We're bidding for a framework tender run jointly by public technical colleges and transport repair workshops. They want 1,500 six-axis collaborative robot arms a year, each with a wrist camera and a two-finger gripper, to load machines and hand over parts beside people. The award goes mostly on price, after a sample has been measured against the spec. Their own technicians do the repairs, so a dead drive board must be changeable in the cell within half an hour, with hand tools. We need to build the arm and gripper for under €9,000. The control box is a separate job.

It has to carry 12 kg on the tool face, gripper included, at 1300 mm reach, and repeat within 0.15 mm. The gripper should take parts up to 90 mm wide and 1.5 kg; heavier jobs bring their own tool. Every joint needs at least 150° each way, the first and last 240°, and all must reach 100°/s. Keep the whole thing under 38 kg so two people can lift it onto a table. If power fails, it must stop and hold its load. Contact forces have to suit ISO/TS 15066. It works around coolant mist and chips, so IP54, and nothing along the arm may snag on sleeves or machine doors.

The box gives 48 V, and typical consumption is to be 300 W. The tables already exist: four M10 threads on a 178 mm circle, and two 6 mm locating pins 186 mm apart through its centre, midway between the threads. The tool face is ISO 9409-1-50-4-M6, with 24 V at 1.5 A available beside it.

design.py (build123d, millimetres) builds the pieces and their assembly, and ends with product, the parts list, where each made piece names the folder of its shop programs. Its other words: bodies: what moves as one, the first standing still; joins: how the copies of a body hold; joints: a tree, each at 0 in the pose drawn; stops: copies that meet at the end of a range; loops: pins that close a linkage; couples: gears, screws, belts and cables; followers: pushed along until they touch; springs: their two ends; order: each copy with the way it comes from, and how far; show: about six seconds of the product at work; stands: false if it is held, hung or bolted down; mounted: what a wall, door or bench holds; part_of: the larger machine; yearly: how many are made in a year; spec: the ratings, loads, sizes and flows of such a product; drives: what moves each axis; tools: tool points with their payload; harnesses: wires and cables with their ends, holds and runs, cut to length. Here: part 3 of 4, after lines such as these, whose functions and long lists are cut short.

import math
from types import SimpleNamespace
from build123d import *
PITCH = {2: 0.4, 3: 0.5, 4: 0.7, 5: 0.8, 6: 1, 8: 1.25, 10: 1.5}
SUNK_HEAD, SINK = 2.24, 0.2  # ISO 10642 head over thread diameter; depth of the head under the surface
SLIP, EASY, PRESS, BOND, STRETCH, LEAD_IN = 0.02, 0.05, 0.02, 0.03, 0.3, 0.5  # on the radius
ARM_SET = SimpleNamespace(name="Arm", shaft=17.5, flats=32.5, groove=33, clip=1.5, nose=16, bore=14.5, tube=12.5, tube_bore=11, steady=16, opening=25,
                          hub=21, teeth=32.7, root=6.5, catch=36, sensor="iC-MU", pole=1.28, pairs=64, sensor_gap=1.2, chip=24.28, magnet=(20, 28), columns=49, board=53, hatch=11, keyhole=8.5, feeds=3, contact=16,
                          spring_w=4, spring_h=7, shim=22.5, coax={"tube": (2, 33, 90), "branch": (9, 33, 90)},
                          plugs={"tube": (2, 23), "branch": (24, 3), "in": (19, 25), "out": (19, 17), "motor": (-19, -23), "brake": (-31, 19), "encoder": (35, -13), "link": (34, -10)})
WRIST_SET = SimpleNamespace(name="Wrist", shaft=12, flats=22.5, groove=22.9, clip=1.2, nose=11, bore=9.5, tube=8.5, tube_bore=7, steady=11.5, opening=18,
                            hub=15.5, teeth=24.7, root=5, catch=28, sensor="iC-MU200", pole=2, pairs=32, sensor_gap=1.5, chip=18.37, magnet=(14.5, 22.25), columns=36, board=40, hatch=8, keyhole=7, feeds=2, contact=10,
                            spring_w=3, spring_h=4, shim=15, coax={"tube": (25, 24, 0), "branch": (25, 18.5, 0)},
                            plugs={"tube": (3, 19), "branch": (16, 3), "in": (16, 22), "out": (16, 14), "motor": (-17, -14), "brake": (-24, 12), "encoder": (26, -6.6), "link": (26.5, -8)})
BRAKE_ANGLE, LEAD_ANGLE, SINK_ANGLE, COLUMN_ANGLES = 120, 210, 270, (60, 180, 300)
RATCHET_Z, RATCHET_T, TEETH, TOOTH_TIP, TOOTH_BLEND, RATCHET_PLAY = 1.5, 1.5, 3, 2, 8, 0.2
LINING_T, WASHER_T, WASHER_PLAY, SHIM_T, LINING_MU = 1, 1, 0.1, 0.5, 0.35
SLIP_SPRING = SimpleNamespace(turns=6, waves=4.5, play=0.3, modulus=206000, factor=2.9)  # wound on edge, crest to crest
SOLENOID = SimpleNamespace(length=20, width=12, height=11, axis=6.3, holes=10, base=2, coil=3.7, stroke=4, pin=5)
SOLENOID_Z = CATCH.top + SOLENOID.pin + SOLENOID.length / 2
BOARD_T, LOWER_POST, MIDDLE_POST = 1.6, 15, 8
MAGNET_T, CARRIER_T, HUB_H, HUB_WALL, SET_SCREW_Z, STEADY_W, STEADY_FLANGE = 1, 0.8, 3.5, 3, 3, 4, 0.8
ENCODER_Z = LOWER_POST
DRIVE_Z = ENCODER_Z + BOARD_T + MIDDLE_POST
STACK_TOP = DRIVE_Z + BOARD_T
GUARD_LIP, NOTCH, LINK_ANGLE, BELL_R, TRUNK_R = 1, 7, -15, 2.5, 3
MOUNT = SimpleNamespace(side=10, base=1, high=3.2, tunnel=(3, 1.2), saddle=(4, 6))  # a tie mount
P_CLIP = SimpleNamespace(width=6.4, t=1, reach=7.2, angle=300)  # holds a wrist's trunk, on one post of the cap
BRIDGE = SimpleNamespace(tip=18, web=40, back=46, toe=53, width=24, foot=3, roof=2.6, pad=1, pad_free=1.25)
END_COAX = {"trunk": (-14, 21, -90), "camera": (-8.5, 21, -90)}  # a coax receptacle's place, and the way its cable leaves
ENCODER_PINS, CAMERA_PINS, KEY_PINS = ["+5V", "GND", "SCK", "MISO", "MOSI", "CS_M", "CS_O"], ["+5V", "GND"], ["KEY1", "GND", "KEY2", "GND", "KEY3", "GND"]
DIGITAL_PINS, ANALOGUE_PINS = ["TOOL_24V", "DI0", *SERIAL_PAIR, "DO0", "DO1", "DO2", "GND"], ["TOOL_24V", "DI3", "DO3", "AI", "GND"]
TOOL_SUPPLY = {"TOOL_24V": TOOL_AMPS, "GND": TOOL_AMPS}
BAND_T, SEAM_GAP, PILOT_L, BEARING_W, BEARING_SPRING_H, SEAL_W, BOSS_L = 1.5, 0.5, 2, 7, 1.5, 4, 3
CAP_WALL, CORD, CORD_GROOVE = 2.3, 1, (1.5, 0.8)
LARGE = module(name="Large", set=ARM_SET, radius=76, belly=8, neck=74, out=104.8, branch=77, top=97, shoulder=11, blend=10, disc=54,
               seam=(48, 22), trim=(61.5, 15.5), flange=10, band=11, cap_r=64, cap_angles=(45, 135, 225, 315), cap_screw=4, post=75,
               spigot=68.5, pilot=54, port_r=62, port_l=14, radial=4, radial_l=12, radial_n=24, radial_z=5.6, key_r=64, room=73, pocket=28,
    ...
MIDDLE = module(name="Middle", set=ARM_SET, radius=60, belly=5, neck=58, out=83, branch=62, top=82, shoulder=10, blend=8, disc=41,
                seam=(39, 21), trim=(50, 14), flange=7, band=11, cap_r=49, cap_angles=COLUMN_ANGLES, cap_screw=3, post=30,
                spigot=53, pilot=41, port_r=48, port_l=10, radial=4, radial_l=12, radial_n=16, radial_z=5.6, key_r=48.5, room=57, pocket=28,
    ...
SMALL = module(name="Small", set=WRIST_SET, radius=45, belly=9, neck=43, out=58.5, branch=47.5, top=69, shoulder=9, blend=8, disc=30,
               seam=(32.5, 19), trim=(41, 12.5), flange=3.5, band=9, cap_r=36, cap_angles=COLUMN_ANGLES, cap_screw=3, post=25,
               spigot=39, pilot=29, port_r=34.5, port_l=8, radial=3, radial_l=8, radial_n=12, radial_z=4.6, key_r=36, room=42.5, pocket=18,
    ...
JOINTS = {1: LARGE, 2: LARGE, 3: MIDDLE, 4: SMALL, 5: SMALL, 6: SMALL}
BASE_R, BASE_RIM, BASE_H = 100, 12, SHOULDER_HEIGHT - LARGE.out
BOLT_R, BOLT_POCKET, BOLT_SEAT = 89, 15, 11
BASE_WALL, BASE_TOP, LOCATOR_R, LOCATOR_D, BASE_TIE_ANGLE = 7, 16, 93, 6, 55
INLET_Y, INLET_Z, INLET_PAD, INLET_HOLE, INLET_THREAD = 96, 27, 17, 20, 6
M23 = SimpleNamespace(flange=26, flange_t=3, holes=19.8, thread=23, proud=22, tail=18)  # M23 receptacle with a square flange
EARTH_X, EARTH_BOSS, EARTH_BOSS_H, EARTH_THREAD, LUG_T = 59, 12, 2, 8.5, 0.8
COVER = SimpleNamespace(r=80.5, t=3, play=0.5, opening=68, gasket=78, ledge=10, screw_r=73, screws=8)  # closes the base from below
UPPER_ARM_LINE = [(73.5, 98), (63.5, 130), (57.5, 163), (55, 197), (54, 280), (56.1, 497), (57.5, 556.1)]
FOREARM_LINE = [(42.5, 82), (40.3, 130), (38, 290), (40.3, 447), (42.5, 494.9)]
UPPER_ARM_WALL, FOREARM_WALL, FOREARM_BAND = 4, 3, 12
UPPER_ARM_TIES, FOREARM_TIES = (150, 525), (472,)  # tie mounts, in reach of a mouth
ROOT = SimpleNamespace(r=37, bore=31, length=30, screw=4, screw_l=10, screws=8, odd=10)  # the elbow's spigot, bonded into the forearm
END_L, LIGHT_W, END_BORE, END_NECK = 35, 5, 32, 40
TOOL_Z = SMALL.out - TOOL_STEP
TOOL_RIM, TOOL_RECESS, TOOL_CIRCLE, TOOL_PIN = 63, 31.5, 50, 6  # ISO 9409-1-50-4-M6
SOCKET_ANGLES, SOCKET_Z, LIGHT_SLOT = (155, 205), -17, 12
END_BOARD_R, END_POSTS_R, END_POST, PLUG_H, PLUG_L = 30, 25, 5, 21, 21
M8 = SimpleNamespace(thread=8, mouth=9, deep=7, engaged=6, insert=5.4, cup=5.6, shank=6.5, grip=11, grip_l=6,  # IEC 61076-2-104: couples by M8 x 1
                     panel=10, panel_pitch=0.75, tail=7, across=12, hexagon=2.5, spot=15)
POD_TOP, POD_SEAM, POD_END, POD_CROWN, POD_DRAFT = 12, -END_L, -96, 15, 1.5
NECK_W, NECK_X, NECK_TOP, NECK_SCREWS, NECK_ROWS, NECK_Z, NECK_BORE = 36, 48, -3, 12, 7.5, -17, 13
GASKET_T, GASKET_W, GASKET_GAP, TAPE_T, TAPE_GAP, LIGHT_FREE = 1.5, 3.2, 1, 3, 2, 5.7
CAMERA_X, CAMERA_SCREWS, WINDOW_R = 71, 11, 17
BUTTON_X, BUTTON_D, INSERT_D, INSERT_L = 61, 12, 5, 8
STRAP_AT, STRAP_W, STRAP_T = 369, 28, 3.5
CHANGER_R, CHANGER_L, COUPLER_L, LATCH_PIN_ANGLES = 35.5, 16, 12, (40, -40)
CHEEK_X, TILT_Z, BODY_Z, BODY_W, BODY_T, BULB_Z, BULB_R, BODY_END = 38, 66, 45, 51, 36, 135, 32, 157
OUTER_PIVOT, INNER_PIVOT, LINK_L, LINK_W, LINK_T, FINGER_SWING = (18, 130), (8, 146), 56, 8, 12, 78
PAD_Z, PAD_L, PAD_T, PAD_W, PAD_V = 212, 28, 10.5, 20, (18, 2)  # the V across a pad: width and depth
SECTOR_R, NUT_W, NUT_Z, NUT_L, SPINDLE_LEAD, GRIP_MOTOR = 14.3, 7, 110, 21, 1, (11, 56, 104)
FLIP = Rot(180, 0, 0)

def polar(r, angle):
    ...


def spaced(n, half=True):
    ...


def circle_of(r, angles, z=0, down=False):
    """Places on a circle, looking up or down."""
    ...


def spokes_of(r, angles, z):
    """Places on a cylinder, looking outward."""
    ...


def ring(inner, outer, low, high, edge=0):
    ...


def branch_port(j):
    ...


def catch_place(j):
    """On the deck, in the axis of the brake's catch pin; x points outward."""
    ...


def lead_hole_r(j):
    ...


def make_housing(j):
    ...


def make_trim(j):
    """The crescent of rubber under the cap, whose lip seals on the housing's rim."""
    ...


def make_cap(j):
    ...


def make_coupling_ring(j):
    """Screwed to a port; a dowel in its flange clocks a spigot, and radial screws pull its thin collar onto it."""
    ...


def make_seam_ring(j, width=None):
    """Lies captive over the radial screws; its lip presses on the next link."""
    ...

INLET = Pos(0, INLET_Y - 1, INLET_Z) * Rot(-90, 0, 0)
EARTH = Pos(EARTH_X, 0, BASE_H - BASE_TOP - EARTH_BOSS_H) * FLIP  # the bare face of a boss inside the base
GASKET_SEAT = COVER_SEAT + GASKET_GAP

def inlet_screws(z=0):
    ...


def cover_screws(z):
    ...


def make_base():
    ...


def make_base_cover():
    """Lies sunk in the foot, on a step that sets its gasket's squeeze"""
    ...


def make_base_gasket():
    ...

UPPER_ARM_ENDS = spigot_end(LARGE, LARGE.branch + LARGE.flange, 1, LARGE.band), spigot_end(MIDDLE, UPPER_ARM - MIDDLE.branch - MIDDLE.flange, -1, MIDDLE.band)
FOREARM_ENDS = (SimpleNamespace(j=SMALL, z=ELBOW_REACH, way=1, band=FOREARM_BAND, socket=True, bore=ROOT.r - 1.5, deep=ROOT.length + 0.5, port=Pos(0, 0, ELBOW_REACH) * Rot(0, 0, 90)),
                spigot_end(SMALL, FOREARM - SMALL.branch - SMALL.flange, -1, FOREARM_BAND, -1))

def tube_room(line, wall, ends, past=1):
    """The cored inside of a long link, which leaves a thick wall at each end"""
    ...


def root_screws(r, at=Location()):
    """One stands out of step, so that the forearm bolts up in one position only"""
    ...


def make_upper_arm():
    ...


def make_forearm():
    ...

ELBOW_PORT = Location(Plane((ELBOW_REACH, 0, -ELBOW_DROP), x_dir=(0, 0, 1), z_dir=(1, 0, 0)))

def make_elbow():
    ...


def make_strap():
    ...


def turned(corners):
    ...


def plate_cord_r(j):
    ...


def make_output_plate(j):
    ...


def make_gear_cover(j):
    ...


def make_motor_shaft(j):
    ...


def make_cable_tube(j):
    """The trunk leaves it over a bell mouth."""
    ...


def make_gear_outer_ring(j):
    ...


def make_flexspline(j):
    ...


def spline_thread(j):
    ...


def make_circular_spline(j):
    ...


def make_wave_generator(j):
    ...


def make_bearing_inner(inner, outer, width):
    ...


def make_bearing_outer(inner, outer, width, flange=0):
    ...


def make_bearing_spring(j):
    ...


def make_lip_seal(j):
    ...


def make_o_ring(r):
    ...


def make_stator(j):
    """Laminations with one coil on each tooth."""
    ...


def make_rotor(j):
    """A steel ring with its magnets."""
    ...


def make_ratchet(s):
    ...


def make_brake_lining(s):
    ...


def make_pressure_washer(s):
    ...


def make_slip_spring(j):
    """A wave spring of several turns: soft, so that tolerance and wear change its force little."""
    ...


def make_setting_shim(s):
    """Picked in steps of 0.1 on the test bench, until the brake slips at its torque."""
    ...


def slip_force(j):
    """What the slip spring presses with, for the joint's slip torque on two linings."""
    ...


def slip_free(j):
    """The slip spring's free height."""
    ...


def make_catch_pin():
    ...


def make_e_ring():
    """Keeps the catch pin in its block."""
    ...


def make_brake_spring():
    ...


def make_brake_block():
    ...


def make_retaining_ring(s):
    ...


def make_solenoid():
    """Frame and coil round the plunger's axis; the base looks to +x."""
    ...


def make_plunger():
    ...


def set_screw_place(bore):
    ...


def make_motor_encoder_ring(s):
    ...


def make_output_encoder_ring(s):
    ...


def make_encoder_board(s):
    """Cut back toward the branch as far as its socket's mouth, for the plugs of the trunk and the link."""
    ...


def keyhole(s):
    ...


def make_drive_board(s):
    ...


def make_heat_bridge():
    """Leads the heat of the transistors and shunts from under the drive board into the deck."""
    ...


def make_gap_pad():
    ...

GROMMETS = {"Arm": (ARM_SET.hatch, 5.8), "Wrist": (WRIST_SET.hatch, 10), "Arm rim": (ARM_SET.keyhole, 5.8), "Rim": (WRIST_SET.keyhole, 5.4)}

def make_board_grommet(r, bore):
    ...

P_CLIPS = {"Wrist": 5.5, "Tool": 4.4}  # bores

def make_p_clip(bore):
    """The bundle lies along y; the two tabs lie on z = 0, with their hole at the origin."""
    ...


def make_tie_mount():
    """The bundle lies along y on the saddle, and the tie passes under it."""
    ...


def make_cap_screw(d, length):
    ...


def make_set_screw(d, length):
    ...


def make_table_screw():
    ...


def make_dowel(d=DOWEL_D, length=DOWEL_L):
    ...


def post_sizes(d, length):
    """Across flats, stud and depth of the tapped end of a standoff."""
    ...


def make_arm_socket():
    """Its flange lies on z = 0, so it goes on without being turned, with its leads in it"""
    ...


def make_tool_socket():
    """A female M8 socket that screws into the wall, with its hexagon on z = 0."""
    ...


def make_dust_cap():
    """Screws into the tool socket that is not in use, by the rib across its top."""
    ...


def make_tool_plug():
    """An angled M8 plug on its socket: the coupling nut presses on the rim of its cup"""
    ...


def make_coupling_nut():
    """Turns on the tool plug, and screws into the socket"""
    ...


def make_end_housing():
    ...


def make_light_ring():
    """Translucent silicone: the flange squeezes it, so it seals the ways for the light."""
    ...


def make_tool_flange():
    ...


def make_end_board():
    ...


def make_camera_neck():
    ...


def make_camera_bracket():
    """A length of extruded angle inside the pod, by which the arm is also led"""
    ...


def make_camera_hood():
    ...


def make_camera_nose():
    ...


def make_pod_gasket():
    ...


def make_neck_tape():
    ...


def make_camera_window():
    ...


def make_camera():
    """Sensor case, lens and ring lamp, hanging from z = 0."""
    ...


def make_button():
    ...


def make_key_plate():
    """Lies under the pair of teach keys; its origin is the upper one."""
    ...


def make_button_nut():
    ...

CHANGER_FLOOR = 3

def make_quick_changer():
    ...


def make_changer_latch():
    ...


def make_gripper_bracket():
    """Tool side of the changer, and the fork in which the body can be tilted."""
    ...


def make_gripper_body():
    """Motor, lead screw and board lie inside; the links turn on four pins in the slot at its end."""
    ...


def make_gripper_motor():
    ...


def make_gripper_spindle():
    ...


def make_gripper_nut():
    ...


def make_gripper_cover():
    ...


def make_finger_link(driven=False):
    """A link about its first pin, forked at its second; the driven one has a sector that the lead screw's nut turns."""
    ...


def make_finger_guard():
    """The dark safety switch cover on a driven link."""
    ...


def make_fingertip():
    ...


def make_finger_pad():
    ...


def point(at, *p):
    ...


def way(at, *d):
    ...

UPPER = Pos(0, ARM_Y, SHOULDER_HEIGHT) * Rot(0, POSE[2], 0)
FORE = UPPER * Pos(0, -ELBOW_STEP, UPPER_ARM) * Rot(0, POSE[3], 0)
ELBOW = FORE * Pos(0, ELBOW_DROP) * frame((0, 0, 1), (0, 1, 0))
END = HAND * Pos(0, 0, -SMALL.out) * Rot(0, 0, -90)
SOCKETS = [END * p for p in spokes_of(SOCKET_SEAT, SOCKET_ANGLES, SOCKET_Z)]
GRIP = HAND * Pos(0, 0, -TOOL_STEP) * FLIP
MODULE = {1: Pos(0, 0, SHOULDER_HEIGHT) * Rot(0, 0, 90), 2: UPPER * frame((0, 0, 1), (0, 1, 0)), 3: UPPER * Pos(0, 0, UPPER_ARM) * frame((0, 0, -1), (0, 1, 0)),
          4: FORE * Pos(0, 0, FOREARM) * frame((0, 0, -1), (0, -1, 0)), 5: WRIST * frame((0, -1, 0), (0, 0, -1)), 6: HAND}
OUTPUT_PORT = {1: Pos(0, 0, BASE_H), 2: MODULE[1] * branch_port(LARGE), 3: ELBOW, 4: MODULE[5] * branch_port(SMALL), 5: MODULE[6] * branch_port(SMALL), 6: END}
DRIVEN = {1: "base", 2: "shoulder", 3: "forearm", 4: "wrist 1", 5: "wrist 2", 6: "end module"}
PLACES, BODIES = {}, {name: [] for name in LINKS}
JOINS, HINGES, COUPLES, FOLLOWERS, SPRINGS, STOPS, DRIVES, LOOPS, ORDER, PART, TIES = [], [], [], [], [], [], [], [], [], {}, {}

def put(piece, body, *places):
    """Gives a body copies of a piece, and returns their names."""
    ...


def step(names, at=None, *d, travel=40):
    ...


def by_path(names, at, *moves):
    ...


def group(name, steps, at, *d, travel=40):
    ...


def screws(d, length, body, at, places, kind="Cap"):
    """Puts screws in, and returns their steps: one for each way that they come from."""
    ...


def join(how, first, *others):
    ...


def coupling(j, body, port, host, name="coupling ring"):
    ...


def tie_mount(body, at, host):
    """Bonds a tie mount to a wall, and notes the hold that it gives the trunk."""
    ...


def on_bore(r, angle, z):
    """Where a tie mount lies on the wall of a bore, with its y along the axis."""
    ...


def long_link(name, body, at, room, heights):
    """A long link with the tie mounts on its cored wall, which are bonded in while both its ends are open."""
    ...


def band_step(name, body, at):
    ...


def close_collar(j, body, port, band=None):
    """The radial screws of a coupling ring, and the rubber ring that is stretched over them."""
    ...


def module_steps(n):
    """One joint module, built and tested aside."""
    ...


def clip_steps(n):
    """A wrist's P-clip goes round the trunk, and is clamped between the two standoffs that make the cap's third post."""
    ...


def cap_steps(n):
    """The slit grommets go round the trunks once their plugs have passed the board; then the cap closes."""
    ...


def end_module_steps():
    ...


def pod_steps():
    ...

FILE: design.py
def gripper_steps():
    body = "end module"
    pin = put("Dowel pin 6x12", body, GRIP * Pos(0, TOOL_CIRCLE / 2, -6.8))
    changer = put("Quick changer", body, GRIP) + put("Changer latch", body, GRIP)
    bracket, case = put("Gripper bracket", body, GRIP), put("Gripper body", body, GRIP)
    unit, driven = bracket + case, []
    for side, turn in (("right", 0), ("left", 180)):
        at = GRIP * Rot(0, 0, turn)
        arm, truss, tip = f"{side} finger", f"{side} truss", f"{side} tip"
        outer, inner = (at * Pos(x, 0, z) for x, z in (OUTER_PIVOT, INNER_PIVOT))
        driven += put("Finger arm", arm, outer)
        unit += driven[-1:] + put("Finger guard", arm, outer) + put("Finger truss", truss, inner) + put("Fingertip", tip, at) + put("Finger pad", tip, at)
        unit += put("Gripper cover", body, at * Pos(0, BODY_T / 2 - 5))
        hinge = lambda name, on, where: {"name": name, "type": "hinge", "on": on, "moves": name, "at": where, "axis": way(at, 0, 1, 0)}
        HINGES.extend([hinge(arm, body, point(outer, 0, 0)) | {"range": [0, FINGER_SWING]}, hinge(truss, body, point(inner, 0, 0)), hinge(tip, arm, point(outer, 0, 0, LINK_L))])
        LOOPS.append({"between": [truss, tip], "at": point(inner, 0, 0, LINK_L), "axis": way(at, 0, 1, 0)})
    motor, spindle, nut = (put(f"Gripper {name}", on, GRIP) for name, on in (("motor", body), ("spindle", "gripper spindle"), ("nut", "gripper nut")))
    unit, rate = unit + motor + spindle + nut, math.radians(SECTOR_R)
    HINGES.extend([{"name": "gripper spindle", "type": "hinge", "on": body, "moves": "gripper spindle", "at": point(GRIP, 0, 0, GRIP_MOTOR[2]), "axis": way(GRIP)},
                   {"name": "gripper nut", "type": "slide", "on": body, "moves": "gripper nut", "at": point(GRIP, 0, 0, NUT_Z), "axis": way(GRIP), "range": [0, rate * FINGER_SWING]}])
    COUPLES.extend([{"follows": "gripper nut", "drive": "right finger", "ratio": rate, "between": nut + driven[:1], "unit": True},
                    {"follows": "left finger", "drive": "gripper nut", "ratio": 1 / rate, "between": driven[1:] + nut, "unit": True},
                    {"follows": "gripper spindle", "drive": "gripper nut", "ratio": -360 / SPINDLE_LEAD, "between": spindle + nut, "unit": True}])
    DRIVES.append({"joint": "right finger", "by": motor + spindle, "rated": 4.5, "peak": 6, "speed": 70, "brake": True})  # held by its self-locking lead screw
    return [step(pin, GRIP), step(changer, GRIP), *screws(6, 10, body, GRIP, circle_of(TOOL_CIRCLE / 2, spaced(4), CHANGER_FLOOR)), step(unit, GRIP),
            step(put("Tool plug", body, SOCKETS[0]) + put("Coupling nut", body, SOCKETS[0]), SOCKETS[0]), step(put("Dust cap", body, SOCKETS[1]), SOCKETS[1])]


# ---- From the base outward
SHOULDER_PORT, ELBOW_INLET, FOREARM_ROOT, WRIST_INLET = MODULE[2] * branch_port(LARGE), MODULE[3] * branch_port(MIDDLE), ELBOW * ELBOW_PORT, MODULE[4] * branch_port(SMALL)
ORDER += [step(put("Base", "base", Location())), tie_mount("base", Rot(0, 0, BASE_TIE_ANGLE) * Pos(EARTH_X, 0, BASE_H - BASE_TOP) * FLIP, "Base-1"),
          *coupling(LARGE, "base", OUTPUT_PORT[1], "Base-1"), *group("J1 module", module_steps(1), MODULE[1]), *close_collar(LARGE, "base", OUTPUT_PORT[1]),
          step(put("Arm socket", "base", INLET), INLET), *screws(3, 8, "base", INLET, inlet_screws(M23.flange_t)), *screws(4, 8, "base", EARTH, [Pos(0, 0, LUG_T)]),
          step(put("Base gasket", "base", Pos(0, 0, GASKET_SEAT - GASKET_T)), FLIP), step(put("Base cover", "base", Pos(0, 0, COVER.play)), FLIP),
          *screws(3, 8, "base", Location(), cover_screws(COVER.play + SINK), "Countersunk")]

ORDER += [*coupling(LARGE, "shoulder", OUTPUT_PORT[2], "Large housing-1"), *group("J2 module", module_steps(2), MODULE[2]), *close_collar(LARGE, "shoulder", OUTPUT_PORT[2]),
          *coupling(LARGE, "upper arm", SHOULDER_PORT, "Large housing-2", "arm ring"),
          *long_link("Upper arm", "upper arm", UPPER, tube_room(UPPER_ARM_LINE, UPPER_ARM_WALL, UPPER_ARM_ENDS), UPPER_ARM_TIES), *close_collar(LARGE, "upper arm", SHOULDER_PORT),
          *group("J3 module", module_steps(3) + coupling(MIDDLE, "upper arm", ELBOW_INLET, "Middle housing-1", "arm ring"), UPPER), *close_collar(MIDDLE, "upper arm", ELBOW_INLET),
          *group("elbow", [step(put("Elbow", "forearm", ELBOW)), tie_mount("forearm", FOREARM_ROOT * on_bore(ROOT.bore, 180, ROOT.length - MOUNT.side), "Elbow-1"),
                           *coupling(MIDDLE, "forearm", ELBOW, "Elbow-1")], ELBOW, 0, 0, -1),
          *close_collar(MIDDLE, "forearm", ELBOW), *long_link("Forearm", "forearm", FORE, tube_room(FOREARM_LINE, FOREARM_WALL, FOREARM_ENDS), FOREARM_TIES),
          *screws(ROOT.screw, ROOT.screw_l, "forearm", FOREARM_ROOT, root_screws(SMALL.collar - SINK), "Countersunk"), band_step("Forearm band", "forearm", FOREARM_ROOT),
          *group("J4 module", module_steps(4) + coupling(SMALL, "forearm", WRIST_INLET, "Small housing-1", "arm ring"), FORE), *close_collar(SMALL, "forearm", WRIST_INLET, "Forearm band")]
for n in (4, 5):
    ORDER += [*group(f"J{n + 1} module", module_steps(n + 1) + coupling(SMALL, DRIVEN[n], OUTPUT_PORT[n], f"Small housing-{n - 2}"), MODULE[n], 0, 0, -1), *close_collar(SMALL, DRIVEN[n], OUTPUT_PORT[n])]
ORDER += [*group("end module", end_module_steps(), END, 0, 0, -1), *close_collar(SMALL, "end module", END), *pod_steps()]
for n in JOINTS:
    ORDER += (clip_steps(n) if JOINTS[n] is SMALL else []) + cap_steps(n)
ORDER += [*gripper_steps(), {"put": put("Cable strap", "forearm", FORE * Pos(0, 0, STRAP_AT)), "in_place": "wound"}]
for name, z in (("Washer M10", BOLT_SEAT), ("Table screw", BOLT_SEAT + 2)):
    ORDER += [by_path(put(name, "base", Pos(*polar(BOLT_R, a), z)), Rot(0, 0, a), (0, 0, 40), (60, 0, 0)) for a in spaced(4)]
join("glue", ["Forearm-1"], ["Elbow-1"])  # epoxy in the socket carries the moment; the screws clock it and keep it
join("tie", ["Cable strap-1"], ["Forearm-1"])  # closed on itself by hook and loop


# ======== Wiring
def trunk_pins(s):
    """The nets of a trunk's supply socket."""
    return ["AUX", "SAFE", *["+48V"] * s.feeds, "PE", *["GND"] * (s.feeds + 1)]


def bus_pins(port):
    """The two pairs of an EtherCAT port; every slave is entered at A and left at B."""
    return [f"{pair}{port}_{leg}" for pair in ("TX", "RX") for leg in "PN"]


def bus_socket(port):
    """Each pair, and after it its screen."""
    nets = bus_pins(port)
    return [*nets[:2], "PE", *nets[2:], "PE"]


# Rails, all of 48 V, from the control box by the arm socket, and from board to board along the trunk:
#        +48V, 10 A (25 A for a second), feeds only the motor bridges; each wrist board has a 6.3 A fuse for its own bridge alone.
#        AUX, 1.3 A, feeds +5V, 0.6 A (encoders) and +3V3 on each drive board, and +24V, +5V (camera, light ring) and +3V3 on the end board.
#        TOOL_24V, 1.5 A, is +24V behind a 2 A fuse, and feeds the two tool sockets.
#        SAFE, 0.3 A, feeds +12V, 1 A, the only supply of the gate drivers and brake solenoids; no motor can feed it back.
#        PE comes by two contacts: one bonds the base by its earth screw, the other every housing by a standoff of its board, and the screens of the bus.
#        The box, which is left out, limits the currents and takes the braking energy.
#        Its stop is of category 1: the motors brake the arm, and at rest, or after 0.6 s at the latest, a timed safety relay cuts +48V and SAFE.
#        Then the gates go dead and all brakes fall in, whatever the processors do.
# Motors: three-phase bridge of each drive board, J3, by "motor leads". Brakes: low-side switch, J4, by "brake leads". Encoders: SPI, J5, by "encoder link". Bus: in at J6, out at J7.
# End board: J2 and J3 to the tool sockets, and on by the "gripper cable", with the gripper's RS-485; J4 feeds the camera; J5 to the teach keys.
# The camera's coax runs down the trunk, and crosses each board between two U.FL receptacles, J8 and J9.
HARNESSES = []
COLOURS = ("white", "brown", "green", "yellow", "grey", "pink", "blue", "red")
RAIL_COLOURS, BUS_COLOURS = {"+48V": "red", "GND": "black", "AUX": "orange", "SAFE": "violet", "PE": "green-yellow"}, (("yellow", "orange"), ("white", "blue"))
MOTOR_AMPS, AUX_AMPS, SAFE_AMPS = (10, 10, 10, 10, 7, 3.5, 0), 1.3, 0.3
COAX = {"kind": "torsion-rated micro coax robot cable", "d": 0.81}
PAIR = {"kind": "2xAWG30 screened twisted pair robot cable, 100 ohm, FEP", "d": 1.8}
COIL_Z = 24  # a wrist's trunk makes a loose turn so high over its board
FREE = {"Large": {"motor": 100, "brake": 32, "link": 45},  # free lengths
        "Middle": {"motor": 98, "brake": 32, "link": 45},
        "Small": {"motor": 78, "brake": 29, "link": 45},
        "Arm": {"tube": {"supply": 46, "bus": 55, "coax": 66}, "branch": {"supply": 46, "bus": 55, "coax": 68}},
        "Wrist": {"tube": {"supply": 66, "bus": 54, "coax": 64}, "branch": {"supply": 41, "bus": 56, "coax": 34}}, "tool": {"supply": 36, "bus": 55, "coax": 42},
        "trunks": [[350], [213], [145, 385, 125], [268, 395, 100], [255], [244], [345]], "inlet": 54, "earth": 55, "camera coax": 105,
        "socket": 30, "camera": 75, "keys": 38, "key": 75, "gripper": 44}


def plug(board, ref, **more):
    return {"board": board[0], "ref": ref, **more}


def coax_plug(board, ref, top, angle, **more):
    """A U.FL plug, which can be turned on its receptacle to the way its cable leaves."""
    return plug(board, ref, keyed="either fits: the two are joined", out=way(top), exit=way(top, *polar(1, angle), 0), **more)


def leads(on, at, pitch, **more):
    """Wires that leave a unit along z, side by side along x."""
    return {"on": on[0], "by": "lead", "at": point(at, 0, 0), "out": way(at), "row": way(at, 1, 0, 0), "pitch": pitch, **more}


def straight_through(name, after, unit, socket, run, nets, size, amps, colours=COLOURS, cover=None, supply={}):
    HARNESSES.append({"name": name, "after": after, "ends": {"unit": unit, "board": socket},
                      "runs": [{"via": ["unit", *run, "board"], **({"cover": cover} if cover else {})}],
                      "wires": [[net, f"unit.{k + 1}", f"board.{k + 1}", f"{size} {colours[k]}", supply.get(net, amps)] for k, net in enumerate(nets)]})


def module_wiring(n):
    j, part = JOINTS[n], PART[n]
    s, deck, free, after = j.set, MODULE[n] * Pos(0, 0, j.deck), FREE[j.name], part.drive[0]
    between = lambda a, b, z: point(deck, (a[0] + b[0]) / 2, (a[1] + b[1]) / 2, z)
    notch, edge = polar(s.board - 3.5, LEAD_ANGLE + 8), polar(s.board - 4, LINK_ANGLE)
    straight_through(f"J{n} motor leads", after, leads(part.stator, MODULE[n] * Rot(0, 0, LEAD_ANGLE - 90) * Pos(0, j.lead_r, j.coil + j.motor_l), 2.1), plug(part.drive, "J3", fitted_in_place=True, amps=s.contact),
                     [free["motor"], point(deck, *polar(lead_hole_r(j), LEAD_ANGLE), 1), point(deck, *notch, ENCODER_Z), point(deck, *notch, STACK_TOP + 14), between(notch, s.plugs["motor"], s.board + 7)],
                     "UVW", "AWG16 PTFE" if s is ARM_SET else "AWG22 PTFE", j.amps, ("red", "white", "black"))
    straight_through(f"J{n} brake leads", after, leads(part.solenoid, MODULE[n] * catch_place(j) * Pos(0, SOLENOID.coil, SOLENOID_Z + 7) * Rot(-90, 0, 0), 1), plug(part.drive, "J4"),
                     [free["brake"], point(deck, s.plugs["brake"][0] - 2, s.plugs["brake"][1] + 4, STACK_TOP + 17)], ("+12V", "BRAKE"), "AWG28 PTFE", 0.25, ("red", "blue"))
    straight_through(f"J{n} encoder link", f"@J{n} encoder", plug(part.encoder, "J1", out=way(deck, 1, 0, 0)), plug(part.drive, "J5", after=after),
                     [free["link"], point(deck, *edge, DRIVE_Z), between(edge, s.plugs["encoder"], STACK_TOP + 14)], ENCODER_PINS, "AWG30 PTFE", 0.1)


def board_end(n, side, port, **late):
    """Where a length of the trunk ends on a drive board: its hold, and from there its supply plug, bus plug and coax."""
    j, part = JOINTS[n], PART[n]
    s, top, hold = j.set, MODULE[n] * Pos(0, 0, j.deck + STACK_TOP), f"J{n} {side}"
    if side == "tube" and s is WRIST_SET:
        (x, y), held = polar(s.columns - P_CLIP.reach, P_CLIP.angle + 30), part.clip
    else:
        x, y = (0, 0) if side == "tube" else keyhole(s)
        held = {"by": part.grommets[side], "after": part.grommets[side], "at": point(top, x, y, -BOARD_T / 2), "along": way(top)}
    bus = "in" if port == "A" else "out"
    ends = {"supply": plug(part.drive, "J1" if side == "tube" else "J2", keyed="either fits: the two are wired alike", **late),
            "bus": plug(part.drive, "J6" if port == "A" else "J7", keyed="by colour", **late),
            "coax": coax_plug(part.drive, "J8" if side == "tube" else "J9", top, s.coax[side][2], **late)}
    over = {"supply": (*s.plugs[side], 22), "bus": (*s.plugs[bus], 20), "coax": (*s.coax[side][:2], 16)}
    runs = [[hold, FREE[s.name][side][name], point(top, (x + px) / 2, (y + py) / 2, z), f"{hold} {name}"] for name, (px, py, z) in over.items()]
    return SimpleNamespace(hold=hold, held=held, ends=ends, runs=runs, pins=trunk_pins(s), port=port)


def inlet_end():
    """The first length is crimped into the arm socket on the bench, and goes in by the socket's hole with its plugs ahead."""
    rear = INLET * Pos(0, 0, -M23.tail) * FLIP
    contacts = [*circle_of(7, spaced(EARTH_PIN)), *circle_of(4, spaced(6)), Location()]  # supply and earth, bus, coax
    socket = leads(["Arm socket-1"], rear, 3, pins={str(k + 1): point(rear * p, 0, 0) for k, p in enumerate(contacts)})
    return SimpleNamespace(hold="inlet", held=TIES["Base-1"][0], ends={"socket": socket}, runs=[{"via": ["inlet", FREE["inlet"], "inlet socket"], "cover": "braid"}],
                           pins=trunk_pins(ARM_SET), port="B")


def end_coax(ref, name):
    return coax_plug(END_BOARD, ref, END, END_COAX[name][2], after="@flange")


def tool_end():
    ends = {"supply": plug(END_BOARD, "J1", after="@flange"), "bus": plug(END_BOARD, "J6", after="@flange"), "coax": end_coax("J8", "trunk")}
    return SimpleNamespace(hold="tool", held=TIES["End housing-1"][0], ends=ends, runs=[["tool", FREE["tool"][name], f"tool {name}"] for name in ends], port="A",
                           pins=[net if net in ("AUX", "PE") else None for net in trunk_pins(WRIST_SET)[:-1]] + ["GND"])


def down_tube(n):
    """The trunk's way from a board's grommet down the cable tube, in which it lies loose, and straight at mid travel."""
    return [point(MODULE[n], 0, 0, z) for z in (JOINTS[n].deck, JOINTS[n].foot - BOSS_L)]


def coil(at, start, radii, z):
    """A loose turn of the trunk round a joint's axis, which takes part of the twist."""
    return [point(at, *polar(r, start - 75 * k), z) for k, r in enumerate(radii)]


def under_cap(n):
    """A wrist's loose turn, from its P-clip inward, and down through the guide in the board."""
    top = MODULE[n] * Pos(0, 0, JOINTS[n].deck + STACK_TOP)
    return coil(top, P_CLIP.angle - 50, (28, 26, 18), COIL_Z) + [point(top, 0, 2, COIL_Z - 10), point(top, 0, 0)]


def down_branch(n):
    """The trunk's way from a board's rim down into the branch."""
    j = JOINTS[n]
    return [point(MODULE[n], j.stator + 8, 0, j.deck + 3)]


def trunk(k, after, a, b, ways, fixings=(), feed="AWG22"):
    """One length of the trunk, loose in a braided sleeve: fine-stranded supply wires, the coax, and two screened pairs. What one port sends, the other receives."""
    ends = {f"{end.hold} {name}": entry for end in (a, b) for name, entry in end.ends.items()}
    supply, bus, coax = (f"{a.hold} {name if name in a.ends else 'socket'}" for name in ("supply", "bus", "coax"))
    first = 1 if "bus" in a.ends else EARTH_PIN + 1
    feeds, wires = min(a.pins.count("+48V"), b.pins.count("+48V")), []
    amps = {"+48V": MOTOR_AMPS[k] / max(feeds, 1), "GND": (MOTOR_AMPS[k] + AUX_AMPS) / (feeds + 1), "AUX": AUX_AMPS, "SAFE": SAFE_AMPS, "PE": 0}
    for net, colour in RAIL_COLOURS.items():
        size = feed if net == "+48V" else "AWG22"
        for here, there in zip(*([pin + 1 for pin, on in enumerate(end.pins) if on == net] for end in (a, b))):
            wires.append([net, f"{supply}.{here}", f"{b.hold} supply.{there}", f"{size} PTFE flex {colour}", round(amps[net], 1)])
    cables = [{**COAX, "from": coax, "to": f"{b.hold} coax"}]
    for here, there, colours in zip((0, 3), (3, 0), BUS_COLOURS):
        cores = [[f"{bus_socket(a.port)[here + leg]}>{bus_socket(b.port)[there + leg]}", str(first + here + leg), str(there + leg + 1), colour, 0.05] for leg, colour in enumerate(colours)]
        cables.append({**PAIR, "from": bus, "to": f"{b.hold} bus", "cores": [*cores, ["PE", str(first + here + 2), str(there + 3), "screen", 0]]})
    holds = {a.hold: a.held, **dict(fixings), b.hold: b.held}
    spans = [{"via": [near, free, *points, far], "cover": "braid"} for near, far, free, points in zip(holds, list(holds)[1:], FREE["trunks"][k], ways)]
    HARNESSES.append({"name": f"Trunk {k + 1}", "after": after, "ends": ends, "holds": holds, "runs": [*spans, *a.runs, *b.runs], "wires": wires, "cables": cables})


END_BOARD, EARTH_PIN = ["End board-1"], len(trunk_pins(ARM_SET)) + 1
for n in JOINTS:
    module_wiring(n)
trunk(0, "Arm socket-1", inlet_end(), board_end(1, "tube", "A"), [coil(Location(), 0, (48, 44, 38, 24), INLET_Z + 3) + down_tube(1)[::-1]])
earth = HARNESSES[-1]
earth["ends"]["earth"] = {"on": "Base-1", "by": "ring M4", "at": point(EARTH, 0, 0), "out": [0, 1, 0], "row": way(EARTH)}
earth["runs"].append(["inlet", FREE["earth"], "earth"])
earth["wires"].append(["PE", f"inlet socket.{EARTH_PIN}", "earth.1", f"AWG20 PTFE flex {RAIL_COLOURS['PE']}"])
trunk(1, "@J2 module", board_end(1, "branch", "B"), board_end(2, "tube", "A"), [down_branch(1) + down_tube(2)[::-1]])
# The third length is tied into the upper arm on the bench. The fourth is tied in the open elbow; the forearm goes over its tail, which is then tied at the forearm's mouth.
trunk(2, TIES["Upper arm-1"][-1]["tie"], board_end(2, "branch", "B", after="@upper arm tube"), board_end(3, "branch", "A", after="@J3 module"),
      [down_branch(2), [], [point(ELBOW_INLET, 0, 0, 10), *down_branch(3)]], zip(("near", "far"), TIES["Upper arm-1"]))
trunk(3, "@elbow", board_end(3, "tube", "B"), board_end(4, "branch", "A", after="@J4 module"), [[*down_tube(3), point(ELBOW, 6, 0, -40)], [], [point(WRIST_INLET, 0, 0, 10), *down_branch(4)]],
      {"near": TIES["Elbow-1"][0], "far": {**TIES["Forearm-1"][0], "after": "@forearm tube"}}, "AWG20")
for n in (4, 5):
    trunk(n, f"@J{n + 1} module", board_end(n, "tube", "B"), board_end(n + 1, "branch", "A"), [under_cap(n) + down_tube(n) + down_branch(n + 1)])
trunk(6, "Light ring-1", board_end(6, "tube", "B", after="@end module"), tool_end(), [under_cap(6) + down_tube(6) + coil(END, 90, (13, 20, 23, 24, 25), NECK_Z + 5)])
HARNESSES.append({"name": "Camera coax", "after": "@flange", "ends": {"camera": leads(["Camera-1"], END * Pos(CAMERA_X - 2, 3, POD_SEAM), 1), "board": end_coax("J9", "camera")},
                  "runs": [["camera", FREE["camera coax"], point(END, NECK_X + 8, 3, NECK_Z), point(END, END_BORE - 4, 0, NECK_Z), "board"]], "cables": [{**COAX, "from": "board", "to": "camera"}]})

for name, ref, nets, at in (("Digital", "J2", DIGITAL_PINS, SOCKETS[0]), ("Analogue", "J3", ANALOGUE_PINS, SOCKETS[1])):
    straight_through(f"{name} socket leads", "@flange", leads([f"{name} socket-1"], at * Pos(0, 0, -M8.tail) * FLIP, 0.8), plug(END_BOARD, ref, fitted_in_place=True), [FREE["socket"]], nets, "AWG28 PTFE", 0.6, supply=TOOL_SUPPLY)
straight_through("Camera leads", "@flange", leads(["Camera-1"], END * Pos(CAMERA_X, 0, POD_SEAM), 1), plug(END_BOARD, "J4"),
                 [FREE["camera"], point(END, NECK_X + 8, 2, NECK_Z - 2), point(END, END_BORE - 4, 3, NECK_Z - 1)], CAMERA_PINS, "AWG28 PTFE", 0.5, ("red", "black"), "twisted")
keys = {f"key{k + 1}": leads([f"Push button-{k + 1}"], p * Pos(0, 0, -12) * FLIP, 2, by="JST PH 2", keyed="by colour") for k, p in enumerate(PLACES["Push button"])}
HARNESSES.append({"name": "Key leads", "after": "@flange", "ends": {"board": plug(END_BOARD, "J5"), **keys}, "holds": {"fork": {"at": point(END, NECK_X - 2, -2, NECK_Z + 2), "along": way(END, 1, 0, 0)}},
                  "runs": [["board", FREE["keys"], point(END, END_BORE - 4, -3, NECK_Z + 1), "fork"], *[["fork", FREE["key"], key] for key in keys]],
                  "wires": [[net, f"board.{k + 1}", f"key{k // 2 + 1}.{k % 2 + 1}", f"AWG28 PTFE {COLOURS[k]}", 0.01] for k, net in enumerate(KEY_PINS)]})
gland = END * spokes_of(CHANGER_R, SOCKET_ANGLES[:1], TOOL_Z - CHANGER_L / 2)[0]
HARNESSES.append({"name": "Gripper cable", "runs": [["tool", FREE["gripper"], "changer"]],
                  "ends": {"tool": {"on": "Digital socket-1", "drawn": "Tool plug-1", "by": "M8 8", "at": point(SOCKETS[0], PLUG_L, 0, PLUG_H), "out": way(SOCKETS[0], 1, 0, 0)},
                           "changer": {"on": "Quick changer-1", "by": "mould", "at": point(gland, 0, 0), "out": way(gland)}},
                  "cables": [{"kind": "4x2x0.14 twisted pair robot cable", "d": 4.6, "from": "tool", "to": "changer", "cores": [[net, str(k + 1), str(k + 1), COLOURS[k], TOOL_SUPPLY.get(net, 0.6)] for k, net in enumerate(DIGITAL_PINS)]}]})

# ======== The pieces
GREY, PALE, BRIGHT, DARK = "#8d8e92 paint", "#d3d5db paint", "aluminium", "#2b2d30 rubber"
CASTING, BAR, HARD_BAR, EXTRUSION, SHEET, STRIP = "aluminium A356", "aluminium 6061-T6", "aluminium 7075-T6", "aluminium 6063-T6", "aluminium 5052-H32", "spring steel"
GRIPPER = f"two-finger servo gripper RG2 with motor, lead screw and quick changer, 24 V, 110 mm stroke, 40 N, a V of {PAD_V[0]} x {PAD_V[1]} across each pad"
COIL = "push solenoid 12 V, held at 0.7 W after a pulse of 6 W, frame 20 x 12 x 11, stroke 4"
PIECES = {}


def made(name, material, finish, like=None, **more):
    PIECES[name] = {"folder": (like or name).lower().replace(" ", "_"), "material": material, "finish": finish, **more}


def bought(name, what, material, finish, grams, **more):
    PIECES[name] = {"bought": what, "material": material, "finish": finish, "grams": round(grams, 1), **more}


def threads(places, d, depth, male=False, pitch=None):
    return [{"male": male, "d": d, "pitch": pitch or PITCH[d], "from": point(p, 0, 0), "to": point(p, 0, 0, -depth)} for p in places]


for j, gear_grams, stator_grams, rotor_grams, bearing_grams in ((LARGE, 3100, 920, 300, 52), (MIDDLE, 1440, 450, 130, 33), (SMALL, 630, 138, 35, 22)):
    for name, material, finish in (("housing", CASTING, GREY), ("cap", "PC-ABS", "#85868a plastic"), ("cap trim", "rubber EPDM", "#e6e7ec rubber"), ("seam ring", "rubber NBR", DARK),
                                   ("coupling ring", HARD_BAR, BRIGHT), ("output plate", HARD_BAR, BRIGHT), ("gear cover", BAR, BRIGHT), ("cable tube", BAR, BRIGHT), ("motor shaft", "steel C45", "blackened steel")):
        made(f"{j.name} {name}", material, finish)
    made(f"{j.name} arm ring", HARD_BAR, "#939498 anodised aluminium", f"{j.name} coupling ring")
    gear = f"strain wave reducer, hollow unit {j.size} with crossed roller bearing, {j.ratio} to 1, average torque to {j.gear_nm} N m"
    for name, share in (("gear outer ring", 0.35), ("flexspline", 0.05), ("circular spline", 0.41), ("wave generator", 0.19)):
        bought(f"{j.name} {name}", gear, "alloy steel", "bright steel", share * gear_grams)
    PIECES[f"{j.name} circular spline"]["threads"] = threads(circle_of(j.out_r, spaced(j.out_n), j.face, down=True), j.screw, spline_thread(j))
    motor = f"frameless torque motor {2 * j.stator:g} x {j.stack}, 48 V, {j.motor_nm} N m, wound for {j.speed * (j.ratio + 1) // 6} rpm"
    bought(f"{j.name} stator", motor, "electrical steel", "copper", stator_grams)
    bought(f"{j.name} rotor", motor, "steel", "nickel", rotor_grams)
    for name in ("inner", "outer"):
        bought(f"{j.name} bearing {name} ring", f"thin section bearing {2 * j.shaft:g} x {2 * j.bearing:g} x {BEARING_W}, radial, sealed", "bearing steel", "bright steel", bearing_grams / 2)
    bought(f"{j.name} bearing spring", f"wave spring washer for a {2 * j.bearing:g} bore, {j.thrust} N when fitted {BEARING_SPRING_H} high, free 3.5", STRIP, "blackened steel", j.bearing / 12, flexible=True)
    bought(f"{j.name} slip spring", f"crest-to-crest wave spring for a {2 * j.set.shaft:g} shaft, {SLIP_SPRING.turns} turns of {SLIP_SPRING.waves} waves, strip {j.set.spring_w - SLIP_SPRING.play:g} x {j.gauge}, "
           f"{slip_force(j)} N when fitted {j.set.spring_h} high, free {slip_free(j)}; the brake slips at {j.slip_nm} N m", STRIP, "blackened steel", 0.3 * j.set.shaft * j.set.spring_w * j.gauge, flexible=True)
    bought(f"{j.name} lip seal", f"shaft seal {2 * j.shaft:g} x {2 * j.seal:g} x {SEAL_W}", "rubber NBR", "black rubber", j.shaft / 6)
    for name, r in (("plate", plate_cord_r(j)), ("cover", j.split)):
        PIECES[f"{j.name} {name} O-ring"] = {"bought": f"ORING {2 * r - CORD:g}x{CORD}"}
for s in (ARM_SET, WRIST_SET):
    for name, material, finish in (("ratchet", STRIP, "blackened steel"), ("pressure washer", STRIP, "blackened steel"), ("drive board", "FR4", "green"), ("encoder board", "FR4", "green")):
        made(f"{s.name} {name}", material, finish)
    bought(f"{s.name} brake lining", f"dry friction washer {2 * s.hub:g} x {2 * (s.shaft + RATCHET_PLAY):g} x {LINING_T}, resin-bonded, friction {LINING_MU}", "phenolic laminate", "#6b5a45 plastic", s.hub / 28)
    bought(f"{s.name} setting shim", f"shim ring {2 * s.shaft:g} x {2 * s.shim:g}, {SHIM_T} thick as a rule, from a set of 0.3 to 1", STRIP, "steel", 0.0123 * (s.shim ** 2 - s.shaft ** 2))
    bought(f"{s.name} retaining ring", f"external circlip DIN 471 {2 * s.shaft:g} x {s.clip}", STRIP, "blackened steel", s.shaft / 6, flexible=True)
    for name in ("inner", "outer"):
        bought(f"{s.name} tube bearing {name} ring", f"flanged thin section bearing {2 * s.tube:g} x {2 * s.steady:g} x {STEADY_W}, radial, shielded", "bearing steel", "bright steel", s.tube / 3.6)
    for name, bore in (("motor", s.nose), ("output", s.tube)):
        bought(f"{s.name} {name} encoder ring", f"magnetic encoder ring {2 * s.magnet[1]:g} for the {s.sensor}, axial nonius, {s.pairs} pairs of {s.pole} mm poles on a master track of "
               f"{2 * s.pairs * s.pole / math.pi:.2f}, on a hub of bore {2 * bore:g}", "aluminium", "black", s.magnet[1] / 2, threads=threads([set_screw_place(bore)], 2, HUB_WALL))
for name, (r, bore) in GROMMETS.items():
    bought(f"{name} board grommet", f"slit rubber grommet for a {2 * r} hole, bore {bore}", "rubber NBR", "black rubber", r * r / 70)
for name, bore in P_CLIPS.items():
    bought(f"{name} P-clip", f"nylon P-clip, bore {bore}, {P_CLIP.width} wide, for M3", "PA6", "white plastic", 0.25)
for name, material, finish in (("Base", CASTING, PALE), ("Upper arm", CASTING, GREY), ("Elbow", CASTING, PALE), ("Forearm", CASTING, GREY), ("Forearm band", "rubber NBR", DARK), ("Brake spring", "spring steel", "steel"),
                               ("End housing", BAR, BRIGHT), ("Tool flange", HARD_BAR, BRIGHT), ("Pod gasket", "foam", "#9a9b9f rubber"), ("Light ring", "silicone", "#5fe0a8 plastic"), ("End board", "FR4", "green"),
                               ("Camera neck", EXTRUSION, BRIGHT), ("Camera bracket", BAR, BRIGHT), ("Key plate", "stainless steel 304", "steel"),
                               ("Base cover", SHEET, BRIGHT), ("Base gasket", "foam", "black rubber"),
                               ("Catch pin", "tool steel O1", "bright steel"), ("Brake block", BAR, BRIGHT), ("Heat bridge", EXTRUSION, BRIGHT),
                               ("Camera hood", "PC-ABS", "#dfe0e4 plastic"), ("Camera nose", "PC-ABS", "#dfe0e4 plastic")):
    made(name, material, finish)
for name in PLACES:
    kind, _, size = name.rpartition(" ")
    if standard := {"Cap screw": "ISO4762", "Countersunk screw": "ISO10642", "Set screw": "ISO4026", "Dowel pin": "ISO2338", "Washer": "ISO7089", "Insert": "INSERT", "E-ring": "DIN6799"}.get(kind):
        PIECES[name] = {"bought": f"{standard} {size}"}
    elif kind == "Radial screw":
        d, length = map(int, size[1:].split("x"))
        bought(name, f"countersunk screw DIN 965 M{d} x {length}, 8.8, six-lobe drive", "steel", "zinc steel", d * d * length / 155, threads=threads([Pos(0, 0, -0.55 * d)], d, length - 0.55 * d, True))
    elif kind == "Standoff":
        d, length = map(int, size[1:].split("x"))
        _, stud, depth = post_sizes(d, length)
        bought(name, f"male-female hexagon standoff M{d} x {length} + {stud}", "aluminium", BRIGHT, d * d * length / 130, threads=threads([Location()], d, stud, True) + threads([Pos(0, 0, length)], d, depth))
for d in {j.cap_screw for j in JOINTS.values()}:
    PIECES[f"Cap screw M{d}x8"]["finish"] = "zinc steel"
bought("Table screw", "hexagon head screw M10 x 35", "stainless steel", "steel", 21, hosted=True, threads=threads([Location()], 10, BOLT_SEAT + 2, True))
bought("Brake solenoid", COIL, "steel", "zinc steel", 10.2, threads=threads([Pos(SOLENOID.axis, 0, side * SOLENOID.holes / 2) * Rot(0, 90, 0) for side in (1, -1)], 2, SOLENOID.base))
bought("Solenoid plunger", COIL, "steel", "steel", 2.2)
bought("Thermal pad", f"self-adhesive insulating gap pad {BRIDGE.back - BRIDGE.tip} x {BRIDGE.width} x {BRIDGE.pad_free}, conductivity 3", "silicone", "#8fa3b8 rubber", 2.4)
bought("Arm socket", "hybrid circular connector M23, square flange, 17 crimp contacts and a coaxial one, IP67 with its flange seal, 63 V, 8 A a pin", "brass", "nickel", 60)
for name, pins in (("Digital socket", 8), ("Analogue socket", 5)):
    bought(name, f"circular connector M8, female, {pins} pins, panel, front mount M{M8.panel} x {M8.panel_pitch}, IP67 with its O-ring, 30 V, 1.5 A", "brass", "black", 7,
           threads=threads([Location()], M8.panel, M8.tail, True, M8.panel_pitch) + threads([Pos(0, 0, M8.mouth)], M8.thread, M8.deep))
TOOL_PLUG, COUPLING_THREAD = "angled plug M8, 8 pins, with its coupling nut, moulded on its cable", threads([Pos(0, 0, M8.mouth)], M8.thread, M8.engaged, True)
bought("Tool plug", TOOL_PLUG, "TPU", "black plastic", 3)
bought("Coupling nut", TOOL_PLUG, "brass", "nickel", 3, threads=COUPLING_THREAD)
bought("Dust cap", "screw cap for an M8 socket", "PA6", "black plastic", 0.4, threads=COUPLING_THREAD)
bought("Camera", "colour camera module, 5 megapixels, autofocus, ring lamp, serial link on coax, 5 V 2.5 W", "aluminium", "black", 60, threads=threads([Pos(8, side * CAMERA_SCREWS) for side in (1, -1)], 3, 7))
bought("Neck tape", f"self-adhesive sealing tape, closed-cell EPDM foam, 4 x {TAPE_T}", "foam", "#9a9b9f rubber", 0.3)
bought("Camera window", f"glass disc {2 * WINDOW_R} x 1", "glass", "clear", 2.3)
bought("Push button", "short teach key 12 mm, momentary, sealed, with a 2 mm socket", "stainless steel", "steel", 8, threads=threads([Location()], BUTTON_D, 12, True, 0.75))
bought("Button nut", "panel nut M12 x 0.75", "brass", "nickel", 1, threads=threads([Location()], BUTTON_D, 2, False, 0.75))
bought("Tie mount", f"cable tie mount {MOUNT.side} x {MOUNT.side}, to be bonded", "PA6", "white plastic", 0.2)
bought("Cable strap", "hook-and-loop cable strap, 28 wide", "webbing", "black fabric", 12)
bought("Quick changer", GRIPPER, "aluminium", BRIGHT, 58)
bought("Changer latch", GRIPPER, "aluminium", "#2456a8 paint", 2)
for name, finish, grams in (("Gripper bracket", "#e2e1de paint", 224), ("Gripper body", BRIGHT, 300), ("Gripper motor", "steel", 110), ("Gripper spindle", "steel", 4), ("Gripper nut", BRIGHT, 2), ("Gripper cover", "#eeeef0 plastic", 22), ("Finger arm", BRIGHT, 15), ("Finger truss", BRIGHT, 13),
                            ("Finger guard", "#38393b plastic", 4), ("Fingertip", "#e2e1de paint", 11), ("Finger pad", DARK, 5)):
    bought(name, GRIPPER, "ABS" if "plastic" in finish else {DARK: "rubber EPDM", "steel": "steel"}.get(finish, "aluminium"), finish, grams)


def copies(name, piece):
    return [place * piece for place in PLACES[name]]


if __name__ == "__main__":
    assembly = Compound(children=[
        *copies("Base", make_base()),  # Base
        *copies("Base cover", make_base_cover()),  # Base cover
        *copies("Base gasket", make_base_gasket()),  # Base gasket
        *copies("Upper arm", make_upper_arm()),  # Upper arm
        *copies("Elbow", make_elbow()),  # Elbow
        *copies("Forearm", make_forearm()),  # Forearm
        *copies("Large housing", make_housing(LARGE)),  # Large housing
        *copies("Large cap", make_cap(LARGE)),  # Large cap
        *copies("Large cap trim", make_trim(LARGE)),  # Large cap trim
        *copies("Large coupling ring", make_coupling_ring(LARGE)),  # Large coupling ring
        *copies("Large arm ring", make_coupling_ring(LARGE)),  # Large arm ring
        *copies("Large seam ring", make_seam_ring(LARGE)),  # Large seam ring
        *copies("Large output plate", make_output_plate(LARGE)),  # Large output plate
        *copies("Large cable tube", make_cable_tube(LARGE)),  # Large cable tube

        *copies("Large gear cover", make_gear_cover(LARGE)),  # Large gear cover
        *copies("Large motor shaft", make_motor_shaft(LARGE)),  # Large motor shaft
        *copies("Large gear outer ring", make_gear_outer_ring(LARGE)),  # Large gear outer ring
        *copies("Large flexspline", make_flexspline(LARGE)),  # Large flexspline
        *copies("Large circular spline", make_circular_spline(LARGE)),  # Large circular spline
        *copies("Large wave generator", make_wave_generator(LARGE)),  # Large wave generator
        *copies("Large bearing inner ring", make_bearing_inner(LARGE.shaft, LARGE.bearing, BEARING_W)),  # Large bearing inner ring
        *copies("Large bearing outer ring", make_bearing_outer(LARGE.shaft, LARGE.bearing, BEARING_W)),  # Large bearing outer ring
        *copies("Large bearing spring", make_bearing_spring(LARGE)),  # Large bearing spring
        *copies("Large slip spring", make_slip_spring(LARGE)),  # Large slip spring
        *copies("Large lip seal", make_lip_seal(LARGE)),  # Large lip seal
        *copies("Large stator", make_stator(LARGE)),  # Large stator
        *copies("Large rotor", make_rotor(LARGE)),  # Large rotor
        *copies("Large plate O-ring", make_o_ring(plate_cord_r(LARGE))),  # Large plate O-ring
        *copies("Large cover O-ring", make_o_ring(LARGE.split)),  # Large cover O-ring
        *copies("Middle housing", make_housing(MIDDLE)),  # Middle housing
        *copies("Middle cap", make_cap(MIDDLE)),  # Middle cap
        *copies("Middle cap trim", make_trim(MIDDLE)),  # Middle cap trim
        *copies("Middle coupling ring", make_coupling_ring(MIDDLE)),  # Middle coupling ring
        *copies("Middle arm ring", make_coupling_ring(MIDDLE)),  # Middle arm ring
        *copies("Middle seam ring", make_seam_ring(MIDDLE)),  # Middle seam ring
        *copies("Middle output plate", make_output_plate(MIDDLE)),  # Middle output plate
        *copies("Middle cable tube", make_cable_tube(MIDDLE)),  # Middle cable tube
        *copies("Middle gear cover", make_gear_cover(MIDDLE)),  # Middle gear cover
        *copies("Middle motor shaft", make_motor_shaft(MIDDLE)),  # Middle motor shaft
        *copies("Middle gear outer ring", make_gear_outer_ring(MIDDLE)),  # Middle gear outer ring
        *copies("Middle flexspline", make_flexspline(MIDDLE)),  # Middle flexspline
        *copies("Middle circular spline", make_circular_spline(MIDDLE)),  # Middle circular spline
        *copies("Middle wave generator", make_wave_generator(MIDDLE)),  # Middle wave generator
        *copies("Middle bearing inner ring", make_bearing_inner(MIDDLE.shaft, MIDDLE.bearing, BEARING_W)),  # Middle bearing inner ring
        *copies("Middle bearing outer ring", make_bearing_outer(MIDDLE.shaft, MIDDLE.bearing, BEARING_W)),  # Middle bearing outer ring
        *copies("Middle bearing spring", make_bearing_spring(MIDDLE)),  # Middle bearing spring
        *copies("Middle slip spring", make_slip_spring(MIDDLE)),  # Middle slip spring
        *copies("Middle lip seal", make_lip_seal(MIDDLE)),  # Middle lip seal
        *copies("Middle stator", make_stator(MIDDLE)),  # Middle stator
        *copies("Middle rotor", make_rotor(MIDDLE)),  # Middle rotor
        *copies("Middle plate O-ring", make_o_ring(plate_cord_r(MIDDLE))),  # Middle plate O-ring
        *copies("Middle cover O-ring", make_o_ring(MIDDLE.split)),  # Middle cover O-ring
        *copies("Small housing", make_housing(SMALL)),  # Small housing
        *copies("Small cap", make_cap(SMALL)),  # Small cap
        *copies("Small cap trim", make_trim(SMALL)),  # Small cap trim
        *copies("Small coupling ring", make_coupling_ring(SMALL)),  # Small coupling ring
        *copies("Small arm ring", make_coupling_ring(SMALL)),  # Small arm ring
        *copies("Small seam ring", make_seam_ring(SMALL)),  # Small seam ring
        *copies("Small output plate", make_output_plate(SMALL)),  # Small output plate
        *copies("Small cable tube", make_cable_tube(SMALL)),  # Small cable tube
        *copies("Small gear cover", make_gear_cover(SMALL)),  # Small gear cover
        *copies("Small motor shaft", make_motor_shaft(SMALL)),  # Small motor shaft
        *copies("Small gear outer ring", make_gear_outer_ring(SMALL)),  # Small gear outer ring
        *copies("Small flexspline", make_flexspline(SMALL)),  # Small flexspline
        *copies("Small circular spline", make_circular_spline(SMALL)),  # Small circular spline
        *copies("Small wave generator", make_wave_generator(SMALL)),  # Small wave generator
        *copies("Small bearing inner ring", make_bearing_inner(SMALL.shaft, SMALL.bearing, BEARING_W)),  # Small bearing inner ring
        *copies("Small bearing outer ring", make_bearing_outer(SMALL.shaft, SMALL.bearing, BEARING_W)),  # Small bearing outer ring
        *copies("Small bearing spring", make_bearing_spring(SMALL)),  # Small bearing spring
        *copies("Small slip spring", make_slip_spring(SMALL)),  # Small slip spring
        *copies("Small lip seal", make_lip_seal(SMALL)),  # Small lip seal
        *copies("Small stator", make_stator(SMALL)),  # Small stator
        *copies("Small rotor", make_rotor(SMALL)),  # Small rotor
        *copies("Small plate O-ring", make_o_ring(plate_cord_r(SMALL))),  # Small plate O-ring
        *copies("Small cover O-ring", make_o_ring(SMALL.split)),  # Small cover O-ring
        *copies("Arm ratchet", make_ratchet(ARM_SET)),  # Arm ratchet
        *copies("Arm brake lining", make_brake_lining(ARM_SET)),  # Arm brake lining
        *copies("Arm pressure washer", make_pressure_washer(ARM_SET)),  # Arm pressure washer
        *copies("Arm setting shim", make_setting_shim(ARM_SET)),  # Arm setting shim
        *copies("Arm retaining ring", make_retaining_ring(ARM_SET)),  # Arm retaining ring
        *copies("Arm motor encoder ring", make_motor_encoder_ring(ARM_SET)),  # Arm motor encoder ring
        *copies("Arm output encoder ring", make_output_encoder_ring(ARM_SET)),  # Arm output encoder ring
        *copies("Arm encoder board", make_encoder_board(ARM_SET)),  # Arm encoder board
        *copies("Arm drive board", make_drive_board(ARM_SET)),  # Arm drive board
        *copies("Arm tube bearing inner ring", make_bearing_inner(ARM_SET.tube, ARM_SET.steady, STEADY_W)),  # Arm tube bearing inner ring
        *copies("Arm tube bearing outer ring", make_bearing_outer(ARM_SET.tube, ARM_SET.steady, STEADY_W, STEADY_FLANGE)),  # Arm tube bearing outer ring
        *copies("Wrist ratchet", make_ratchet(WRIST_SET)),  # Wrist ratchet
        *copies("Wrist brake lining", make_brake_lining(WRIST_SET)),  # Wrist brake lining
        *copies("Wrist pressure washer", make_pressure_washer(WRIST_SET)),  # Wrist pressure washer
        *copies("Wrist setting shim", make_setting_shim(WRIST_SET)),  # Wrist setting shim
        *copies("Wrist retaining ring", make_retaining_ring(WRIST_SET)),  # Wrist retaining ring
        *copies("Wrist motor encoder ring", make_motor_encoder_ring(WRIST_SET)),  # Wrist motor encoder ring
        *copies("Wrist output encoder ring", make_output_encoder_ring(WRIST_SET)),  # Wrist output encoder ring
        *copies("Wrist encoder board", make_encoder_board(WRIST_SET)),  # Wrist encoder board
        *copies("Wrist drive board", make_drive_board(WRIST_SET)),  # Wrist drive board
        *copies("Wrist tube bearing inner ring", make_bearing_inner(WRIST_SET.tube, WRIST_SET.steady, STEADY_W)),  # Wrist tube bearing inner ring
        *copies("Wrist tube bearing outer ring", make_bearing_outer(WRIST_SET.tube, WRIST_SET.steady, STEADY_W, STEADY_FLANGE)),  # Wrist tube bearing outer ring
        *copies("Arm board grommet", make_board_grommet(*GROMMETS["Arm"])),  # Arm board grommet
        *copies("Wrist board grommet", make_board_grommet(*GROMMETS["Wrist"])),  # Wrist board grommet
        *copies("Arm rim board grommet", make_board_grommet(*GROMMETS["Arm rim"])),  # Arm rim board grommet
        *copies("Rim board grommet", make_board_grommet(*GROMMETS["Rim"])),  # Rim board grommet
        *copies("Wrist P-clip", make_p_clip(P_CLIPS["Wrist"])),  # Wrist P-clip
        *copies("Tool P-clip", make_p_clip(P_CLIPS["Tool"])),  # Tool P-clip
        *copies("Tie mount", make_tie_mount()),  # Tie mount
        *copies("Heat bridge", make_heat_bridge()),  # Heat bridge
        *copies("Thermal pad", make_gap_pad()),  # Thermal pad
        *copies("Catch pin", make_catch_pin()),  # Catch pin
        *copies("E-ring 4", make_e_ring()),  # E-ring 4
        *copies("Brake block", make_brake_block()),  # Brake block
        *copies("Brake spring", make_brake_spring()),  # Brake spring
        *copies("Brake solenoid", make_solenoid()),  # Brake solenoid
        *copies("Solenoid plunger", make_plunger()),  # Solenoid plunger
        *copies("End housing", make_end_housing()),  # End housing
        *copies("Light ring", make_light_ring()),  # Light ring
        *copies("Tool flange", make_tool_flange()),  # Tool flange
        *copies("End board", make_end_board()),  # End board
        *copies("Camera neck", make_camera_neck()),  # Camera neck
        *copies("Camera bracket", make_camera_bracket()),  # Camera bracket
        *copies("Camera hood", make_camera_hood()),  # Camera hood
        *copies("Camera nose", make_camera_nose()),  # Camera nose
        *copies("Pod gasket", make_pod_gasket()),  # Pod gasket
        *copies("Neck tape", make_neck_tape()),  # Neck tape
        *copies("Camera window", make_camera_window()),  # Camera window
        *copies("Camera", make_camera()),  # Camera
        *copies("Push button", make_button()),  # Push button
        *copies("Button nut", make_button_nut()),  # Button nut
        *copies("Cable strap", make_strap()),  # Cable strap
        *copies("Quick changer", make_quick_changer()),  # Quick changer
        *copies("Changer latch", make_changer_latch()),  # Changer latch
        *copies("Gripper bracket", make_gripper_bracket()),  # Gripper bracket
        *copies("Gripper body", make_gripper_body()),  # Gripper body
        *copies("Gripper motor", make_gripper_motor()),  # Gripper motor
        *copies("Gripper spindle", make_gripper_spindle()),  # Gripper spindle
        *copies("Gripper nut", make_gripper_nut()),  # Gripper nut
        *copies("Gripper cover", make_gripper_cover()),  # Gripper cover
        *copies("Finger truss", make_finger_link()),  # Finger truss
        *copies("Finger guard", make_finger_guard()),  # Finger guard
        *copies("Fingertip", make_fingertip()),  # Fingertip
        *copies("Finger pad", make_finger_pad()),  # Finger pad
        *copies("Finger arm", make_finger_link(driven=True)),  # Finger arm
        *copies("Forearm band", make_seam_ring(SMALL, FOREARM_BAND)),  # Forearm band
        *copies("Arm socket", make_arm_socket()),  # Arm socket
        *copies("Digital socket", make_tool_socket()),  # Digital socket
        *copies("Analogue socket", make_tool_socket()),  # Analogue socket
        *copies("Tool plug", make_tool_plug()),  # Tool plug
        *copies("Coupling nut", make_coupling_nut()),  # Coupling nut
        *copies("Dust cap", make_dust_cap()),  # Dust cap
        *copies("Key plate", make_key_plate()),  # Key plate
        *copies("Set screw M2x3", make_set_screw(2, HUB_WALL)),  # Set screw M2x3
        *copies("Dowel pin 3x6", make_dowel()),  # Dowel pin 3x6
        *copies("Dowel pin 6x12", make_dowel(TOOL_PIN, 12)),  # Dowel pin 6x12
        *copies("Insert M4x8", turned(ring(2, INSERT_D / 2 + SLIP, -INSERT_L, 0))),  # Insert M4x8
        *copies("Washer M10", turned(ring(5.25, 10, 0, 2))),  # Washer M10
        *copies("Table screw", make_table_screw()),  # Table screw
        *copies("Cap screw M2x6", make_cap_screw(2, 6)),  # Cap screw M2x6
        *copies("Cap screw M3x10", make_cap_screw(3, 10)),  # Cap screw M3x10
        *copies("Cap screw M3x12", make_cap_screw(3, 12)),  # Cap screw M3x12
